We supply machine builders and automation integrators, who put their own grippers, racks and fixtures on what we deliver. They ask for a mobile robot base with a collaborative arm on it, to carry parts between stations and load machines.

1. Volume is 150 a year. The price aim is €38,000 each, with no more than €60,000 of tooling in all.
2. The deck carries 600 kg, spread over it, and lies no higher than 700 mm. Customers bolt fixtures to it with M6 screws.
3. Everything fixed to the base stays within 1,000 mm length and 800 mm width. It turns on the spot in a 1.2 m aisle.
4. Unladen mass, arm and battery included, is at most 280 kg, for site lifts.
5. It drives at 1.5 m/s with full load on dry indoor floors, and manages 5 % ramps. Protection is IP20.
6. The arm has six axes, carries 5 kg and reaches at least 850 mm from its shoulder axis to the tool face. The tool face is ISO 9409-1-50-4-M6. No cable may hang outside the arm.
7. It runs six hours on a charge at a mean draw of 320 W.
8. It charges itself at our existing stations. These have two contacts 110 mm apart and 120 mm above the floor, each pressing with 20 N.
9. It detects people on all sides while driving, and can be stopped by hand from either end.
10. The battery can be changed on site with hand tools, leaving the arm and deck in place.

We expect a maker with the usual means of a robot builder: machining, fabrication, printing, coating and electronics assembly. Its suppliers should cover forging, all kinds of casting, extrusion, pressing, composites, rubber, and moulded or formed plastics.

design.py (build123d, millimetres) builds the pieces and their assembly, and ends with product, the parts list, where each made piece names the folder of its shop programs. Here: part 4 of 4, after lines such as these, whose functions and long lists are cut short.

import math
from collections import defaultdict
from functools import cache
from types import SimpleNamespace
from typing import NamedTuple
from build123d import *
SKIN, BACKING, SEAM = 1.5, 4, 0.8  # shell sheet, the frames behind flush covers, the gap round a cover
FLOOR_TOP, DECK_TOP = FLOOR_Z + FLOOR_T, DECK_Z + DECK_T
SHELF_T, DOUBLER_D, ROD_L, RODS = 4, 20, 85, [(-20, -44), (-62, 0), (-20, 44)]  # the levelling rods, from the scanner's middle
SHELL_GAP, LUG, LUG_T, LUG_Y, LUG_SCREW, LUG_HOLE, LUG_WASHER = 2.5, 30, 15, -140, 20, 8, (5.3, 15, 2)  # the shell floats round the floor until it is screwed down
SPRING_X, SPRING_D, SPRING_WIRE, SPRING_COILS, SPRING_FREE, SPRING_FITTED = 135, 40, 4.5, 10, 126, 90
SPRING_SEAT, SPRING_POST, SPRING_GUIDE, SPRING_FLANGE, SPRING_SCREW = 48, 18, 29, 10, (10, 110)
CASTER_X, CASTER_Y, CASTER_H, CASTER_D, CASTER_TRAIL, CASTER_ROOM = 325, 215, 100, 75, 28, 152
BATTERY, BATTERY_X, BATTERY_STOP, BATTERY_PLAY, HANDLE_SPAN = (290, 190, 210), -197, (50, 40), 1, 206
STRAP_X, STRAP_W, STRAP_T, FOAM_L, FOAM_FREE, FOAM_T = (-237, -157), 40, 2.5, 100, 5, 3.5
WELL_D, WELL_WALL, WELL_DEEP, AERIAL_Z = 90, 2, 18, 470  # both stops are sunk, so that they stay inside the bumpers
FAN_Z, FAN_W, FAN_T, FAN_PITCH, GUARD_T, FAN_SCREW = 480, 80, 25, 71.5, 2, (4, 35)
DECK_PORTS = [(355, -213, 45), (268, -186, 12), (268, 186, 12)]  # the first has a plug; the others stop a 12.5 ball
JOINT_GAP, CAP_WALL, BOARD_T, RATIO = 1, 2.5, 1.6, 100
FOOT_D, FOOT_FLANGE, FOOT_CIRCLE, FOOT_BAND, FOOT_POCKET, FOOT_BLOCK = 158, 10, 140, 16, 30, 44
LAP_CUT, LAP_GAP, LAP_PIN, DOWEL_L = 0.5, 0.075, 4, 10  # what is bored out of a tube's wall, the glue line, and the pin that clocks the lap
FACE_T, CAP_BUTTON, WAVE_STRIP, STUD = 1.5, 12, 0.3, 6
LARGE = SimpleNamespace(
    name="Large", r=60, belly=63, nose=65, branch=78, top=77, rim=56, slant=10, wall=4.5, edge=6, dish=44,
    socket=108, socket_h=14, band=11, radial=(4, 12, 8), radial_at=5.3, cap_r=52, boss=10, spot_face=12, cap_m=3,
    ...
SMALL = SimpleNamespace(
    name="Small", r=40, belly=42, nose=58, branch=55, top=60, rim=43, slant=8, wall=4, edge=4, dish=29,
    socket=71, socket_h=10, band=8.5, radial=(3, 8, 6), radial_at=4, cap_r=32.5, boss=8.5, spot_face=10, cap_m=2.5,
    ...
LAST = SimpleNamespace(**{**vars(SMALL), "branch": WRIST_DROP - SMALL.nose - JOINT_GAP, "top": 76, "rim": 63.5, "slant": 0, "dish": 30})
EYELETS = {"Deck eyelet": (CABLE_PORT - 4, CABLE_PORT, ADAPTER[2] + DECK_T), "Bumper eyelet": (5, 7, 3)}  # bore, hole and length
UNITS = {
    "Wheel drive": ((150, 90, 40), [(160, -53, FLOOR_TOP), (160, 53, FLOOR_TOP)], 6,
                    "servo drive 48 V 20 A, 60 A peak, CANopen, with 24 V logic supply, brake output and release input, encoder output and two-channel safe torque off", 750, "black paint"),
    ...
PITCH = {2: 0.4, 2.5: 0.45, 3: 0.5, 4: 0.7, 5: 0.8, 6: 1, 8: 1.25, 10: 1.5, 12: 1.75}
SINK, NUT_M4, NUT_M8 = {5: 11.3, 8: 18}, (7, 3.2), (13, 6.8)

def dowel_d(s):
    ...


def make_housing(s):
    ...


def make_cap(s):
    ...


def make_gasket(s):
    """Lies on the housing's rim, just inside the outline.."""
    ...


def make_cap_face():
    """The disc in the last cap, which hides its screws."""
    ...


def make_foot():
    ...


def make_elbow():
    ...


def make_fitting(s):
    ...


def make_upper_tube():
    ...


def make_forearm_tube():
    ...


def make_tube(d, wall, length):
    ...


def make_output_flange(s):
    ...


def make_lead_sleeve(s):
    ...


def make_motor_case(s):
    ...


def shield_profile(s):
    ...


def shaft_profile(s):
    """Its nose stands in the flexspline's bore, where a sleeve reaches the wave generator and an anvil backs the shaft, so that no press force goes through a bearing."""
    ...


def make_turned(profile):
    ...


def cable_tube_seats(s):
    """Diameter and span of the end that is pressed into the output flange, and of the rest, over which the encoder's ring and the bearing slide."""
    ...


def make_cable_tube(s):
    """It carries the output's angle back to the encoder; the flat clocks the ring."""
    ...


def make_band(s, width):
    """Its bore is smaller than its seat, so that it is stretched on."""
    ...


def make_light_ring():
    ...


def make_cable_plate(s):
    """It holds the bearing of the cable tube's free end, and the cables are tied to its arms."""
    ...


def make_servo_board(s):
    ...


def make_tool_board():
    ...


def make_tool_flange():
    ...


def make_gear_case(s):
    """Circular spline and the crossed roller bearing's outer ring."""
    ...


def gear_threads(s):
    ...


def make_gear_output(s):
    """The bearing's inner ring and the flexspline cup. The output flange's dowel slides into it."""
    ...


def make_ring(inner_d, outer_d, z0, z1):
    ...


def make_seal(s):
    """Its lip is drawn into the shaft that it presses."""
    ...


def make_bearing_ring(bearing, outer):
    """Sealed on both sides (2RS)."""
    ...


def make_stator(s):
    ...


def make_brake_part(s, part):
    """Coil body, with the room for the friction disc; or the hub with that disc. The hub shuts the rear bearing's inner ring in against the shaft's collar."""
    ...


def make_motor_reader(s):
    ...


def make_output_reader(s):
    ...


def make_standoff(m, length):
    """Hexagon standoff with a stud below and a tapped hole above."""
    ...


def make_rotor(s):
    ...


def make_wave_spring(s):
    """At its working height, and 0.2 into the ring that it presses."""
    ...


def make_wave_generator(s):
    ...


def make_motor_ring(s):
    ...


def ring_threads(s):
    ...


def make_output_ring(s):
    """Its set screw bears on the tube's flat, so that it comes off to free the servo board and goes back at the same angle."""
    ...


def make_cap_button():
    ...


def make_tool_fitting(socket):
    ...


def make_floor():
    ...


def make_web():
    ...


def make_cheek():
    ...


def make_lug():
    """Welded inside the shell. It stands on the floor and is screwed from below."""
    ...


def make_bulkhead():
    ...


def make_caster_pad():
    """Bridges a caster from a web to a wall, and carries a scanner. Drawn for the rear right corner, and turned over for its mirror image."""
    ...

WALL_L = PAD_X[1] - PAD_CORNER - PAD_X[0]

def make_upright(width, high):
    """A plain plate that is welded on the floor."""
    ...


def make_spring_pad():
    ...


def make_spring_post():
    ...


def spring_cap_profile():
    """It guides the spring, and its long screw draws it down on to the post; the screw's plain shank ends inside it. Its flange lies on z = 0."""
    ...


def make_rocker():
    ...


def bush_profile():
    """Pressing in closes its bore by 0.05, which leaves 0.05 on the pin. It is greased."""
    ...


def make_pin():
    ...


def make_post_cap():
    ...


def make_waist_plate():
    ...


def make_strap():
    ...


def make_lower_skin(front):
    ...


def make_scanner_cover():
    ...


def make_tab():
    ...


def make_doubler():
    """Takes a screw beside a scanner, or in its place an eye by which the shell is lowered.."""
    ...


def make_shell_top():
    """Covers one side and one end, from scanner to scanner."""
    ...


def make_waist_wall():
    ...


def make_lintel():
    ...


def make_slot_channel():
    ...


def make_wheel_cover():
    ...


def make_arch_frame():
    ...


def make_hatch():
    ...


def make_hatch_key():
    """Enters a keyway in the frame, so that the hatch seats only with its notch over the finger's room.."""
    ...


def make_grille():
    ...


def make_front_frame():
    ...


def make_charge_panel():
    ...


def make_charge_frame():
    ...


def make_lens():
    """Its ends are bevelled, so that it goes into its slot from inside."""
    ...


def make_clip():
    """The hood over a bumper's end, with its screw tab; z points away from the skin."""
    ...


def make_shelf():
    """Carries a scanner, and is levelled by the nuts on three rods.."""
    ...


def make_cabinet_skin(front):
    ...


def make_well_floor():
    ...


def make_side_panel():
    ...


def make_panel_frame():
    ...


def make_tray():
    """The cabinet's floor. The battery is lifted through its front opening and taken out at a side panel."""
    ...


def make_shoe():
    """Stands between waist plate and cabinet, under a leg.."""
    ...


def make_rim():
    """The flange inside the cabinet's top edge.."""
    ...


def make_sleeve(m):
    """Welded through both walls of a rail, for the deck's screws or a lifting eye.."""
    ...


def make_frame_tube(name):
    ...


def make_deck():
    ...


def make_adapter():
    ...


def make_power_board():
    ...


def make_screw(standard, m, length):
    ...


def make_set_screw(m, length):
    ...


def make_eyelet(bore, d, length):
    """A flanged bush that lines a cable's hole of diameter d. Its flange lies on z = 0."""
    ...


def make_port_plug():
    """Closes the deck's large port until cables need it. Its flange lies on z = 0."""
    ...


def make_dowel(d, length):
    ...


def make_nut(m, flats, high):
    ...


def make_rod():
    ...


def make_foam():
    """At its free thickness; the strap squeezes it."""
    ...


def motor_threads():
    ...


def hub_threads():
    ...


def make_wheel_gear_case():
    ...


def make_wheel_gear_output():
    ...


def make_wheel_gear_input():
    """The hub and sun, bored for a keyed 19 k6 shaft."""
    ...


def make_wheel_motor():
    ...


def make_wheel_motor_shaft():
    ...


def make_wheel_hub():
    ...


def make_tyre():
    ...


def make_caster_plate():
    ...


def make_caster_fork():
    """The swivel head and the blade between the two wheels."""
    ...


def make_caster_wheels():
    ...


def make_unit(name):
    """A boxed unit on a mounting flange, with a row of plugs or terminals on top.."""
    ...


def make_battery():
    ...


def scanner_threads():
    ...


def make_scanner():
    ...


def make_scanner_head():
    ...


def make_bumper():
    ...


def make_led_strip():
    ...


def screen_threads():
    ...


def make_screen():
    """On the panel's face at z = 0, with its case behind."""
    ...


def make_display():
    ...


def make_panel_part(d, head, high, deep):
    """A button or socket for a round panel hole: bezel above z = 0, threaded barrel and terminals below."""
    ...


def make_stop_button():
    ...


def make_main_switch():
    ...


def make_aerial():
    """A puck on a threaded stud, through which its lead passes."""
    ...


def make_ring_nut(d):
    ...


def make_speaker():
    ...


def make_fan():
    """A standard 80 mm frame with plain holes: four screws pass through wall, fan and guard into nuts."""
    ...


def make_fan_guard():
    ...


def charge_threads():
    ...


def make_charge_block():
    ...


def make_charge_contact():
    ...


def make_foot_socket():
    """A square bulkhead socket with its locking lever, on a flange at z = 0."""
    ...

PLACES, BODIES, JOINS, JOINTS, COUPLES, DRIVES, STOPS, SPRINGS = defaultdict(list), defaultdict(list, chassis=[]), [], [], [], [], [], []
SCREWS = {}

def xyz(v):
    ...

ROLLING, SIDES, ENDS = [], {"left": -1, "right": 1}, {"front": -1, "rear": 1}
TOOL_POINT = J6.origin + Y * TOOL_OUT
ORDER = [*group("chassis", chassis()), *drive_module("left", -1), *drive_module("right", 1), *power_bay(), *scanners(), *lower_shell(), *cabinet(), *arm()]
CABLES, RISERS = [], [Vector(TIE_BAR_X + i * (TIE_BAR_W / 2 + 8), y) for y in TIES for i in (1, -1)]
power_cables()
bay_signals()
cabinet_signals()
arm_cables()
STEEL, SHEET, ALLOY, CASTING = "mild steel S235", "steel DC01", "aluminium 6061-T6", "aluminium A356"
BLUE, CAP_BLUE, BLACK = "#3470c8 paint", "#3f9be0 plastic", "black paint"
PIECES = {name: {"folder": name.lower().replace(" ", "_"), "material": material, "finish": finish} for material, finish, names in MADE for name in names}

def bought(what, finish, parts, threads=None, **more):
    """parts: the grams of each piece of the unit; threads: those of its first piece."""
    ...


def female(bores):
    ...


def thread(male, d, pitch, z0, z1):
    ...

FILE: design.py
def list_bought():
    PIECES.update({name: {"bought": f"{standard} M{m}x{length}"} for name, (standard, m, length) in SCREWS.items()})
    PIECES.update({"Nut M8": {"bought": "ISO4032 M8"}, "Levelling rod": {"bought": f"ROD M8x{ROD_L}"}, "Hatch magnet": {"bought": "MAGNET 6x3"}, "Foot dowel": {"bought": "ISO2338 6x16"},
                   "Set screw": {"bought": "ISO4026 M2x4"}, "Nut M4": {"bought": "ISO4032 M4"}})
    bought("thick wide washer DIN 7349 M5", "zinc steel", {"Wide washer M5": None}, material=STEEL)
    bought(f"self-adhesive EPDM foam strip {STRAP_W} x {FOAM_FREE}, cut {FOAM_L} long", "black rubber", {"Strap foam": None}, material="foam")
    bought(f"push-in rubber plug for a {DECK_PORTS[0][2]} mm hole", "black rubber", {"Port plug": None}, material="rubber EPDM")
    for name, (bore, d, length) in EYELETS.items():
        bought(f"flanged nylon bush {bore} x {d} x {length}", "black plastic", {name: None}, material="PA6")
    for name, (_, _, _, what, grams, finish) in UNITS.items():
        bought(what, finish, {name: grams})
    bought("planetary reducer 20:1, size 110, flange output on taper bearings, 300 N m", "steel", {"Wheel reducer case": 3400, "Wheel reducer output": 1900, "Wheel reducer input": 350}, female(motor_threads()))
    PIECES["Wheel reducer output"]["threads"] = female(hub_threads())
    bought("servo motor 48 V 750 W 3000 rpm 2.39 N m with 3.2 N m brake and encoder", BLACK, {"Wheel motor": 2600, "Wheel motor shaft": 900})
    bought("drive wheel 200 x 50, polyurethane on iron, 600 kg", "steel", {"Wheel hub": 3300, "Tyre": 500})
    PIECES["Tyre"].update(finish="#3a3632 rubber")
    bought("twin-wheel swivel castor 75 mm, 400 kg, holes 80 x 60", "zinc steel", {"Caster plate": 400, "Caster fork": 500, "Caster wheels": 550})
    PIECES["Caster wheels"].update(finish="#4a4440 rubber")
    bought("LiFePO4 battery pack 48 V 40 Ah, 15 cells, with protection board, thermistors, two sunk handles and a switched, fused charging port", "dark grey paint", {"Battery": 22000})
    for name, what, finish, d, grams in (("Main switch", "rotary battery isolator switch 60 V 100 A", "red plastic", 22, 90), ("Charging socket", "charging socket 60 V 20 A", "black plastic", 22, 40),
                                         ("Network socket", "RJ45 panel socket", "black plastic", 22, 20), ("Stop button", "emergency stop button, two channels, 24 V 3 A", "#e62424 plastic", 22, 70),
                                         ("Push button", "metal push button 22 mm, 24 V 2 A", "aluminium", 22, 35), ("Reset button", "metal push button 19 mm, 24 V 2 A", "aluminium", 19, 25),
                                         ("Release switch", "key switch 22 mm, two channels, 24 V 3 A", "aluminium", 22, 50),
                                         ("Aerial", "puck aerial 2.4 and 5 GHz with coaxial lead", "black plastic", 19, 45)):
        bought(what, finish, {name: grams}, [thread(True, d, 1, 0, -16)])
    for d in (19, 22):
        bought(f"ring nut M{d}x1", "steel", {f"Ring nut M{d}": 6}, [thread(False, d, 1, 0, 4)])
    bought("speaker 8 ohm 5 W", "black plastic", {"Speaker": 110})
    bought("RGB LED strip 24 V 1.5 W", "white plastic", {"LED strip": 8})
    bought("safety laser scanner 270 degrees, switched protective fields to 4 m, two safe outputs (OSSD), 24 V 4 W, Ethernet", "#b4b4b4 paint", {"Scanner": 200, "Scanner head": 50}, female(scanner_threads()))
    PIECES["Scanner head"].update(finish="#55555a plastic")
    bought("self-adhesive safety edge 25 x 15, cut, bent and terminated, 24 V", "#3c3c3c rubber", {"Bumper": 350})
    bought("charging contact block 60 V 30 A", "black plastic", {"Charging block": 90, "Charging contact": 40}, female(charge_threads()))
    PIECES["Charging contact"].update(finish="copper")
    bought("touchscreen 7 inch, 24 V 7 W, Ethernet", "#3a3a3a plastic", {"Touchscreen": 520, "Touchscreen glass": 60}, female(screen_threads()))
    PIECES["Touchscreen glass"].update(finish="#c4e0f8 plastic")
    bought("fan 80 mm 24 V 2 W", "black plastic", {"Fan": 85})
    bought("finger guard for an 80 mm fan", "black plastic", {"Fan guard": 8})
    bought("bulkhead socket with locking lever, 9 poles, 60 V 16 A", "dark grey paint", {"Foot socket": 45})
    bought("push button 12 mm, 24 V", CAP_BLUE, {"Cap button": 4})
    bought("M8 tool socket, 8 poles, 24 V 1.5 A", "dark grey paint", {"Tool socket": 4})
    bought("push button 8 mm, 24 V", "light grey plastic", {"Teach button": 2})
    for s in (LARGE, SMALL):
        n, g, m = s.name, s.grams, s.small_m
        bought(f"hollow strain wave reducer size {s.size}, {RATIO}:1, {s.rated} N m average, {s.peak} N m peak, with crossed roller bearing and lip seal", "steel",
               dict(zip((f"{n} reducer flexspline", f"{n} reducer case", f"{n} wave generator"), (g["gear"][1], g["gear"][0], g["gear"][2]))), female(gear_threads(s)))
        bought(f"frameless brushless motor {s.stator[0]} mm, 48 V {s.motor}", "copper", {f"{n} stator": g["stator"], f"{n} rotor": g["rotor"]})
        bought(f"spring-applied brake {s.holds}, 24 V {s.brake_watts} W", "blackened steel", dict(zip((f"{n} brake", f"{n} brake disc"), g["brake"])))
        bought(f"hollow absolute encoder 16 bit, {s.brake[0]} mm, SPI, 3.3 V", "black plastic", {f"{n} motor encoder": s.brake[0] / 4, f"{n} motor encoder ring": s.tube / 4})
        bought(f"hollow absolute encoder 19 bit with battery-free turn counter, {s.tube} mm bore, SPI, 3.3 V", "green plastic",
               {f"{n} output encoder ring": s.tube / 3, f"{n} output encoder": s.tube / 2}, female(ring_threads(s)))
        bought("radial shaft seal {} x {} x {}".format(*s.seal), "black rubber", {f"{n} shaft seal": None}, material="rubber NBR")
        bought(f"glass-fibre sleeving {s.lead + 0.8:g} mm", "white plastic", {f"{n} lead sleeve": 0.3})
        bought(f"wave spring washer for bearing {s.bearing[0]}", "blackened steel", {f"{n} wave spring": None}, material="spring steel", flexible=True)
        for part, length in (("lower", s.board_z - s.back), ("upper", s.rise)):
            bought(f"hexagon standoff M{m} x {length}, male and female", "brass", {f"{n} {part} standoff": None}, [thread(True, m, PITCH[m], 0, -STUD), thread(False, m, PITCH[m], length, length - 6)], material="brass C360")
        PIECES.update({f"{n} {part} {which} ring": {"bought": f"BEARING {size[0]}"} for part, size in (("bearing", s.bearing), ("tube bearing", s.tube_bearing)) for which in ("inner", "outer")})
        PIECES[f"{n} dowel"] = {"bought": f"ISO2338 {dowel_d(s)}x{DOWEL_L}"}


def tube_fit(s):
    """The bands of the cable tube's pressed end and of its bore. This fit alone turns the output encoder."""
    (d, start, end), _ = cable_tube_seats(s)
    middle = [0, 0, (start + end) / 2]
    return {f"{s.name} cable tube": {"features": [{"at": middle, "d": d, "size": "h6"}]}, f"{s.name} output flange": {"features": [{"at": middle, "d": s.tube, "size": "H7"}]}}


def copies(name, shape):
    return [place * shape for place in PLACES[name]]


if __name__ == "__main__":
    assembly = Compound(children=[
        *copies("Floor plate", make_floor()),  # Floor plate
        *copies("Web", make_web()),  # Web
        *copies("Pivot cheek", make_cheek()),  # Pivot cheek
        *copies("Shell lug", make_lug()),  # Shell lug
        *copies("Wide washer M5", make_ring(*LUG_WASHER[:2], 0, LUG_WASHER[2])),  # Wide washer M5
        *copies("Bulkhead", make_bulkhead()),  # Bulkhead
        *copies("Caster wall", make_upright(WALL_L, CASTER_H - FLOOR_TOP)),  # Caster wall
        *copies("Battery stop", make_upright(*BATTERY_STOP)),  # Battery stop
        *copies("Post", make_frame_tube("Post")),  # Post
        *copies("Post cap", make_post_cap()),  # Post cap
        *copies("Rocker", make_rocker()),  # Rocker
        *copies("Caster pad", make_caster_pad()),  # Caster pad
        *copies("Pivot bush", make_turned(bush_profile())),  # Pivot bush
        *copies("Pivot pin", make_pin()),  # Pivot pin
        *copies("Spring pad", make_spring_pad()),  # Spring pad
        *copies("Spring post", make_spring_post()),  # Spring post
        *copies("Spring cap", make_turned(spring_cap_profile())),  # Spring cap
        *copies("Wheel spring", make_tube(SPRING_D, SPRING_WIRE, SPRING_FITTED)),  # Wheel spring
        *copies("Wheel reducer case", make_wheel_gear_case()),  # Wheel reducer case
        *copies("Wheel reducer output", make_wheel_gear_output()),  # Wheel reducer output
        *copies("Wheel reducer input", make_wheel_gear_input()),  # Wheel reducer input
        *copies("Wheel motor", make_wheel_motor()),  # Wheel motor
        *copies("Wheel motor shaft", make_wheel_motor_shaft()),  # Wheel motor shaft
        *copies("Wheel hub", make_wheel_hub()),  # Wheel hub
        *copies("Tyre", make_tyre()),  # Tyre
        *copies("Caster plate", make_caster_plate()),  # Caster plate
        *copies("Caster fork", make_caster_fork()),  # Caster fork
        *copies("Caster wheels", make_caster_wheels()),  # Caster wheels
        *copies("Battery", make_battery()),  # Battery
        *copies("Battery strap", make_strap()),  # Battery strap
        *copies("Strap foam", make_foam()),  # Strap foam
        *copies("Main switch", make_main_switch()),  # Main switch
        *copies("Charging socket", make_panel_part(22, 28, 6, 30)),  # Charging socket
        *copies("Network socket", make_panel_part(22, 28, 10, 26)),  # Network socket
        *copies("Speaker", make_speaker()),  # Speaker
        *copies("Front skin", make_lower_skin(front=True)),  # Front skin
        *copies("Rear skin", make_lower_skin(front=False)),  # Rear skin
        *copies("Front frame", make_front_frame()),  # Front frame
        *copies("Charging frame", make_charge_frame()),  # Charging frame
        *copies("Arch frame", make_arch_frame()),  # Arch frame
        *copies("Cover tab", make_tab()),  # Cover tab
        *copies("Slot channel", make_slot_channel()),  # Slot channel
        *copies("Shell top", make_shell_top()),  # Shell top
        *copies("Waist wall", make_waist_wall()),  # Waist wall
        *copies("Lintel", make_lintel()),  # Lintel
        *copies("Corner lens", make_lens()),  # Corner lens
        *copies("LED strip", make_led_strip()),  # LED strip
        *copies("Scanner shelf", make_shelf()),  # Scanner shelf
        *copies("Scanner", make_scanner()),  # Scanner
        *copies("Scanner head", make_scanner_head()),  # Scanner head
        *copies("Levelling rod", make_rod()),  # Levelling rod
        *copies("Nut M8", make_nut(8, *NUT_M8)),  # Nut M8
        *copies("Scanner cover", make_scanner_cover()),  # Scanner cover
        *copies("Bumper", make_bumper()),  # Bumper
        *copies("Bumper clip", make_clip()),  # Bumper clip
        *copies("Wheel cover", make_wheel_cover()),  # Wheel cover
        *copies("Hatch magnet", make_ring(0, 6, 0, 3)),  # Hatch magnet
        *copies("Hatch", make_hatch()),  # Hatch
        *copies("Hatch key", make_hatch_key()),  # Hatch key
        *copies("Speaker grille", make_grille()),  # Speaker grille
        *copies("Charging panel", make_charge_panel()),  # Charging panel
        *copies("Charging block", make_charge_block()),  # Charging block
        *copies("Charging contact", make_charge_contact()),  # Charging contact
        *copies("Waist plate", make_waist_plate()),  # Waist plate
        *copies("Cabinet floor", make_tray()),  # Cabinet floor
        *copies("Cabinet shoe", make_shoe()),  # Cabinet shoe
        *copies("Leg", make_frame_tube("Leg")),  # Leg
        *copies("Long rail", make_frame_tube("Long rail")),  # Long rail
        *copies("Front rail", make_frame_tube("Front rail")),  # Front rail
        *copies("Middle rail", make_frame_tube("Middle rail")),  # Middle rail
        *copies("Rear rail", make_frame_tube("Rear rail")),  # Rear rail
        *copies("Rail sleeve", make_sleeve(8)),  # Rail sleeve
        *copies("Lifting sleeve", make_sleeve(12)),  # Lifting sleeve
        *copies("Cabinet front", make_cabinet_skin(front=True)),  # Cabinet front
        *copies("Cabinet rear", make_cabinet_skin(front=False)),  # Cabinet rear
        *copies("Panel frame", make_panel_frame()),  # Panel frame
        *copies("Cabinet rim", make_rim()),  # Cabinet rim
        *copies("Side panel", make_side_panel()),  # Side panel
        *copies("Deck", make_deck()),  # Deck
        *copies("Adapter plate", make_adapter()),  # Adapter plate
        *copies("Power board", make_power_board()),  # Power board
        *copies("Touchscreen", make_screen()),  # Touchscreen
        *copies("Touchscreen glass", make_display()),  # Touchscreen glass
        *copies("Fan", make_fan()),  # Fan
        *copies("Fan guard", make_fan_guard()),  # Fan guard
        *copies("Nut M4", make_nut(4, *NUT_M4)),  # Nut M4
        *copies("Stop button", make_stop_button()),  # Stop button
        *copies("Stop well", make_tube(WELL_D, WELL_WALL, WELL_DEEP - SKIN)),  # Stop well
        *copies("Stop well floor", make_well_floor()),  # Stop well floor
        *copies("Release switch", make_panel_part(22, 28, 10, 36)),  # Release switch
        *copies("Aerial", make_aerial()),  # Aerial
        *copies("Reset button", make_panel_part(19, 23, 5, 30)),  # Reset button
        *copies("Push button", make_panel_part(22, 27, 4, 30)),  # Push button
        *copies("Ring nut M22", make_ring_nut(22)),  # Ring nut M22
        *copies("Ring nut M19", make_ring_nut(19)),  # Ring nut M19
        *copies("Wheel drive", make_unit("Wheel drive")),  # Wheel drive
        *copies("Contactor", make_unit("Contactor")),  # Contactor
        *copies("Precharge unit", make_unit("Precharge unit")),  # Precharge unit
        *copies("Main fuse", make_unit("Main fuse")),  # Main fuse
        *copies("Bus block", make_unit("Bus block")),  # Bus block
        *copies("Brake resistor", make_unit("Brake resistor")),  # Brake resistor
        *copies("Arm controller", make_unit("Arm controller")),  # Arm controller
        *copies("Navigation controller", make_unit("Navigation controller")),  # Navigation controller
        *copies("Network switch", make_unit("Network switch")),  # Network switch
        *copies("Safety relay", make_unit("Safety relay")),  # Safety relay
        *copies("Converter", make_unit("Converter")),  # Converter
        *copies("Foot", make_foot()),  # Foot
        *copies("Foot dowel", make_dowel(6, 16)),  # Foot dowel
        *copies("Foot socket", make_foot_socket()),  # Foot socket
        *copies("Foot band", make_band(LARGE, FOOT_BAND)),  # Foot band
        *copies("Upper tube", make_upper_tube()),  # Upper tube
        *copies("Upper tube end", make_fitting(LARGE)),  # Upper tube end
        *copies("Elbow", make_elbow()),  # Elbow
        *copies("Forearm tube", make_forearm_tube()),  # Forearm tube
        *copies("Forearm tube end", make_fitting(SMALL)),  # Forearm tube end
        *copies("Last housing", make_housing(LAST)),  # Last housing
        *copies("Last cap", make_cap(LAST)),  # Last cap
        *copies("Last gasket", make_gasket(LAST)),  # Last gasket
        *copies("Cap face", make_cap_face()),  # Cap face
        *copies("Cap button", make_cap_button()),  # Cap button
        *copies("Tool flange", make_tool_flange()),  # Tool flange
        *copies("Tool board", make_tool_board()),  # Tool board
        *copies("Light ring", make_light_ring()),  # Light ring
        *copies("Tool socket", make_tool_fitting(socket=True)),  # Tool socket
        *copies("Teach button", make_tool_fitting(socket=False)),  # Teach button
        *copies("Large housing", make_housing(LARGE)),  # Large housing
        *copies("Large cap", make_cap(LARGE)),  # Large cap
        *copies("Large gasket", make_gasket(LARGE)),  # Large gasket
        *copies("Large band", make_band(LARGE, LARGE.band)),  # Large band
        *copies("Large motor case", make_motor_case(LARGE)),  # Large motor case
        *copies("Large bearing shield", make_turned(shield_profile(LARGE))),  # Large bearing shield
        *copies("Large rotor shaft", make_turned(shaft_profile(LARGE))),  # Large rotor shaft
        *copies("Large output flange", make_output_flange(LARGE)),  # Large output flange
        *copies("Large cable tube", make_cable_tube(LARGE)),  # Large cable tube
        *copies("Large cable plate", make_cable_plate(LARGE)),  # Large cable plate
        *copies("Large servo board", make_servo_board(LARGE)),  # Large servo board
        *copies("Large stator", make_stator(LARGE)),  # Large stator
        *copies("Large rotor", make_rotor(LARGE)),  # Large rotor
        *copies("Large bearing inner ring", make_bearing_ring(LARGE.bearing, outer=False)),  # Large bearing inner ring
        *copies("Large bearing outer ring", make_bearing_ring(LARGE.bearing, outer=True)),  # Large bearing outer ring
        *copies("Large tube bearing inner ring", make_bearing_ring(LARGE.tube_bearing, outer=False)),  # Large tube bearing inner ring
        *copies("Large tube bearing outer ring", make_bearing_ring(LARGE.tube_bearing, outer=True)),  # Large tube bearing outer ring
        *copies("Large shaft seal", make_seal(LARGE)),  # Large shaft seal
        *copies("Large wave spring", make_wave_spring(LARGE)),  # Large wave spring
        *copies("Large reducer case", make_gear_case(LARGE)),  # Large reducer case
        *copies("Large reducer flexspline", make_gear_output(LARGE)),  # Large reducer flexspline
        *copies("Large wave generator", make_wave_generator(LARGE)),  # Large wave generator
        *copies("Large brake", make_brake_part(LARGE, "coil")),  # Large brake
        *copies("Large brake disc", make_brake_part(LARGE, "disc")),  # Large brake disc
        *copies("Large motor encoder", make_motor_reader(LARGE)),  # Large motor encoder
        *copies("Large motor encoder ring", make_motor_ring(LARGE)),  # Large motor encoder ring
        *copies("Large output encoder", make_output_reader(LARGE)),  # Large output encoder
        *copies("Large output encoder ring", make_output_ring(LARGE)),  # Large output encoder ring
        *copies("Large lower standoff", make_standoff(LARGE.small_m, LARGE.board_z - LARGE.back)),  # Large lower standoff
        *copies("Large upper standoff", make_standoff(LARGE.small_m, LARGE.rise)),  # Large upper standoff
        *copies("Large dowel", make_dowel(dowel_d(LARGE), DOWEL_L)),  # Large dowel
        *copies("Small housing", make_housing(SMALL)),  # Small housing
        *copies("Small cap", make_cap(SMALL)),  # Small cap
        *copies("Small gasket", make_gasket(SMALL)),  # Small gasket
        *copies("Small band", make_band(SMALL, SMALL.band)),  # Small band
        *copies("Small motor case", make_motor_case(SMALL)),  # Small motor case
        *copies("Small bearing shield", make_turned(shield_profile(SMALL))),  # Small bearing shield
        *copies("Small rotor shaft", make_turned(shaft_profile(SMALL))),  # Small rotor shaft
        *copies("Small output flange", make_output_flange(SMALL)),  # Small output flange
        *copies("Small cable tube", make_cable_tube(SMALL)),  # Small cable tube
        *copies("Small cable plate", make_cable_plate(SMALL)),  # Small cable plate
        *copies("Small servo board", make_servo_board(SMALL)),  # Small servo board
        *copies("Small stator", make_stator(SMALL)),  # Small stator
        *copies("Small rotor", make_rotor(SMALL)),  # Small rotor
        *copies("Small bearing inner ring", make_bearing_ring(SMALL.bearing, outer=False)),  # Small bearing inner ring
        *copies("Small bearing outer ring", make_bearing_ring(SMALL.bearing, outer=True)),  # Small bearing outer ring
        *copies("Small tube bearing inner ring", make_bearing_ring(SMALL.tube_bearing, outer=False)),  # Small tube bearing inner ring
        *copies("Small tube bearing outer ring", make_bearing_ring(SMALL.tube_bearing, outer=True)),  # Small tube bearing outer ring
        *copies("Small shaft seal", make_seal(SMALL)),  # Small shaft seal
        *copies("Small wave spring", make_wave_spring(SMALL)),  # Small wave spring
        *copies("Small reducer case", make_gear_case(SMALL)),  # Small reducer case
        *copies("Small reducer flexspline", make_gear_output(SMALL)),  # Small reducer flexspline
        *copies("Small wave generator", make_wave_generator(SMALL)),  # Small wave generator
        *copies("Small brake", make_brake_part(SMALL, "coil")),  # Small brake
        *copies("Small brake disc", make_brake_part(SMALL, "disc")),  # Small brake disc
        *copies("Small motor encoder", make_motor_reader(SMALL)),  # Small motor encoder
        *copies("Small motor encoder ring", make_motor_ring(SMALL)),  # Small motor encoder ring
        *copies("Small output encoder", make_output_reader(SMALL)),  # Small output encoder
        *copies("Small output encoder ring", make_output_ring(SMALL)),  # Small output encoder ring
        *copies("Small lower standoff", make_standoff(SMALL.small_m, SMALL.board_z - SMALL.back)),  # Small lower standoff
        *copies("Small upper standoff", make_standoff(SMALL.small_m, SMALL.rise)),  # Small upper standoff
        *copies("Small dowel", make_dowel(dowel_d(SMALL), DOWEL_L)),  # Small dowel
        *copies("Deck eyelet", make_eyelet(*EYELETS["Deck eyelet"])),  # Deck eyelet
        *copies("Port plug", make_port_plug()),  # Port plug
        *copies("Bumper eyelet", make_eyelet(*EYELETS["Bumper eyelet"])),  # Bumper eyelet
        *copies("Set screw", make_set_screw(2, 4)),  # Set screw
        *copies("Hanger doubler", make_doubler()),  # Hanger doubler
        *copies("Large lead sleeve", make_lead_sleeve(LARGE)),  # Large lead sleeve
        *copies("Small lead sleeve", make_lead_sleeve(SMALL)),  # Small lead sleeve
        *copies("Countersunk screw M3x8", make_screw("ISO10642", 3, 8)),  # Countersunk screw M3x8
        *copies("Countersunk screw M4x12", make_screw("ISO10642", 4, 12)),  # Countersunk screw M4x12
        *copies("Countersunk screw M5x14", make_screw("ISO10642", 5, 14)),  # Countersunk screw M5x14
        *copies("Countersunk screw M8x25", make_screw("ISO10642", 8, 25)),  # Countersunk screw M8x25
        *copies("Cap screw M2.5x6", make_screw("ISO4762", 2.5, 6)),  # Cap screw M2.5x6
        *copies("Cap screw M2.5x8", make_screw("ISO4762", 2.5, 8)),  # Cap screw M2.5x8
        *copies("Cap screw M2.5x20", make_screw("ISO4762", 2.5, 20)),  # Cap screw M2.5x20
        *copies("Cap screw M3x6", make_screw("ISO4762", 3, 6)),  # Cap screw M3x6
        *copies("Cap screw M3x8", make_screw("ISO4762", 3, 8)),  # Cap screw M3x8
        *copies("Cap screw M3x10", make_screw("ISO4762", 3, 10)),  # Cap screw M3x10
        *copies("Cap screw M3x20", make_screw("ISO4762", 3, 20)),  # Cap screw M3x20
        *copies("Cap screw M3x30", make_screw("ISO4762", 3, 30)),  # Cap screw M3x30
        *copies("Cap screw M4x6", make_screw("ISO4762", 4, 6)),  # Cap screw M4x6
        *copies("Cap screw M4x8", make_screw("ISO4762", 4, 8)),  # Cap screw M4x8
        *copies("Cap screw M4x10", make_screw("ISO4762", 4, 10)),  # Cap screw M4x10
        *copies("Cap screw M5x12", make_screw("ISO4762", 5, 12)),  # Cap screw M5x12
        *copies("Cap screw M5x20", make_screw("ISO4762", 5, 20)),  # Cap screw M5x20
        *copies("Cap screw M5x25", make_screw("ISO4762", 5, 25)),  # Cap screw M5x25
        *copies("Cap screw M6x16", make_screw("ISO4762", 6, 16)),  # Cap screw M6x16
        *copies("Cap screw M6x20", make_screw("ISO4762", 6, 20)),  # Cap screw M6x20
        *copies("Cap screw M8x16", make_screw("ISO4762", 8, 16)),  # Cap screw M8x16
        *copies("Cap screw M8x20", make_screw("ISO4762", 8, 20)),  # Cap screw M8x20
        *copies("Cap screw M8x25", make_screw("ISO4762", 8, 25)),  # Cap screw M8x25
        *copies("Cap screw M8x35", make_screw("ISO4762", 8, 35)),  # Cap screw M8x35
        *copies("Cap screw M10x30", make_screw("ISO4762", 10, 30)),  # Cap screw M10x30
        *copies("Cap screw M10x110", make_screw("ISO4762", *SPRING_SCREW)),  # Cap screw M10x110
        *copies("Button screw M3x6", make_screw("ISO7380", 3, 6)),  # Button screw M3x6
        *copies("Button screw M4x6", make_screw("ISO7380", 4, 6)),  # Button screw M4x6
        *copies("Button screw M4x10", make_screw("ISO7380", 4, 10)),  # Button screw M4x10
        *copies("Button screw M4x12", make_screw("ISO7380", 4, 12)),  # Button screw M4x12
        *copies("Button screw M4x35", make_screw("ISO7380", *FAN_SCREW)),  # Button screw M4x35
        *copies("Button screw M5x20", make_screw("ISO7380", 5, 20)),  # Button screw M5x20
    ])

    list_bought()
    product = {
        "name": "Mobile manipulator: differential-drive base with a six-axis 5 kg arm",
        "yearly": 150,
        "pieces": PIECES,
        "bodies": BODIES,
        "joins": JOINS,
        "joints": JOINTS,
        "stops": STOPS,
        "springs": SPRINGS,
        "couples": COUPLES,
        "drives": DRIVES,
        "tolerances": {**tube_fit(LARGE), **tube_fit(SMALL)},
        "rolls": {"along": [-1, 0, 0], "wheels": ROLLING},
        "tools": [{"on": "Tool flange-1", "at": xyz(TOOL_POINT), "payload_kg": 5}],
        "carries": [{"on": ["Deck-1"], "newtons": 5886}],
        # Supply rails
        #   48 V, 80 A: battery, main fuse, main switch, bus block (8 mm cables of 16 mm2). Charged at 20 A from the rear contacts or the socket, which are dead until the pack finds a charger.
        #   48 V switched, 80 A: two contactors in series, the second bridged by the precharge unit until the drives' capacitors are full, feed the bus block's fused ways:
        #     both wheel drives (30 A each), the arm controller (40 A) and the brake resistor (15 A). The arm controller holds the six joints together to 30 A, and to 60 A for a second.
        #   24 V, 10 A, never switched: converter (7.5 A way, ahead of the contactors) and power board, with a fuse for each of navigation controller, network switch, safety relay, screen, fan,
        #     scanners, lights, each wheel drive's logic and brake, and the arm's logic, brakes and tool. No controller or encoder loses its supply at a stop.
        #   12 V, 0.1 A and 3.3 V, 0.25 A: two step-down converters on each servo board, fed by both rails through diodes, for gate drive, processor and encoders.
        # Each load, its driver or input, and its cable
        #   wheel motors: wheel drive, orange 8 mm cable; their brakes and encoders: the same drive, green 6 mm cable; the drives take CAN from the navigation controller
        #   arm, 48 V: four 1 mm2 FEP cores and four contacts a pole to the elbow; beyond it one, behind the elbow board's 8 A fuse. The signal plug carries 24 V, the brakes' 24 V and CAN.
        #   joint motors (15 A, 22 A peak; wrists 2.5 A): the servo board's bridge, orange lead; brakes: its brake output, red and black wires; motor encoder: green lead; output encoder: white flat lead
        #   tool socket (24 V 1 A, two outputs, two inputs, RS-485) and teach buttons: tool board, which ends the CAN line; cap button: the last servo board; foot socket: the arm controller's service port
        #   scanners and screen: power board, and blue Ethernet to the switch; aerial: the switch, coaxial lead; fan and corner lights: power board
        #   push buttons, speaker, light colour and battery state: navigation controller
        # Stop circuit (safety relay; grey and yellow cables, two channels each)
        #   inputs: both scanners' safe outputs, both stop buttons, both bumpers, reset button, release switch, the wheels' speed and the contactors' mirror contacts
        #   The relay picks the scanners' field by speed: at 1.5 m/s it is 3.2 m, for a full load down a 5 % slope. Below 0.05 m/s, for docking, the bumpers suffice.
        #   A stop first has wheels and arm brake by their motors (stop category 1). At rest, or after 4 s (1.5 s if the wheels stood already), the relay opens both drives' safe torque off, both contactors and the arm's brake supply. The arm is parked while the base drives. If the wheels' speed doesn't fall as it should, the relay opens them all at once.
        #   The release switch works with the 48 V off: it frees both wheel brakes, and lets the teach buttons pick an arm joint and free it while held, its motor shorted so that it sinks slowly.
        "cables": CABLES,
        "order": ORDER,
        "show": [
            {"move": {"roll": 500}, "seconds": 1.2},
            {"move": {"base": 95, "shoulder": 20, "elbow": -30, "wrist 1": 95, "wrist 2": 90}, "seconds": 1.4},
            {"move": {"shoulder": 35, "elbow": -20, "wrist 1": 70, "wrist 3": 180}, "seconds": 0.8},
            {"move": {"base": 0, "shoulder": -15, "elbow": 20, "wrist 1": 80, "wrist 3": -180}, "seconds": 1.4},
            {"move": {"shoulder": 0, "elbow": 0, "wrist 1": 0, "wrist 2": 0, "wrist 3": 0}, "seconds": 0.9},
            {"move": {"roll": 0}, "seconds": 1.2},
        ],
        "spec": {"size": [None, 712, None], "grams": 220000, "volts": 48, "watts": 320, "ip": 20, "run_hours": 6, "mates": [["Tool flange-1", "PCD 50"]]},
    }
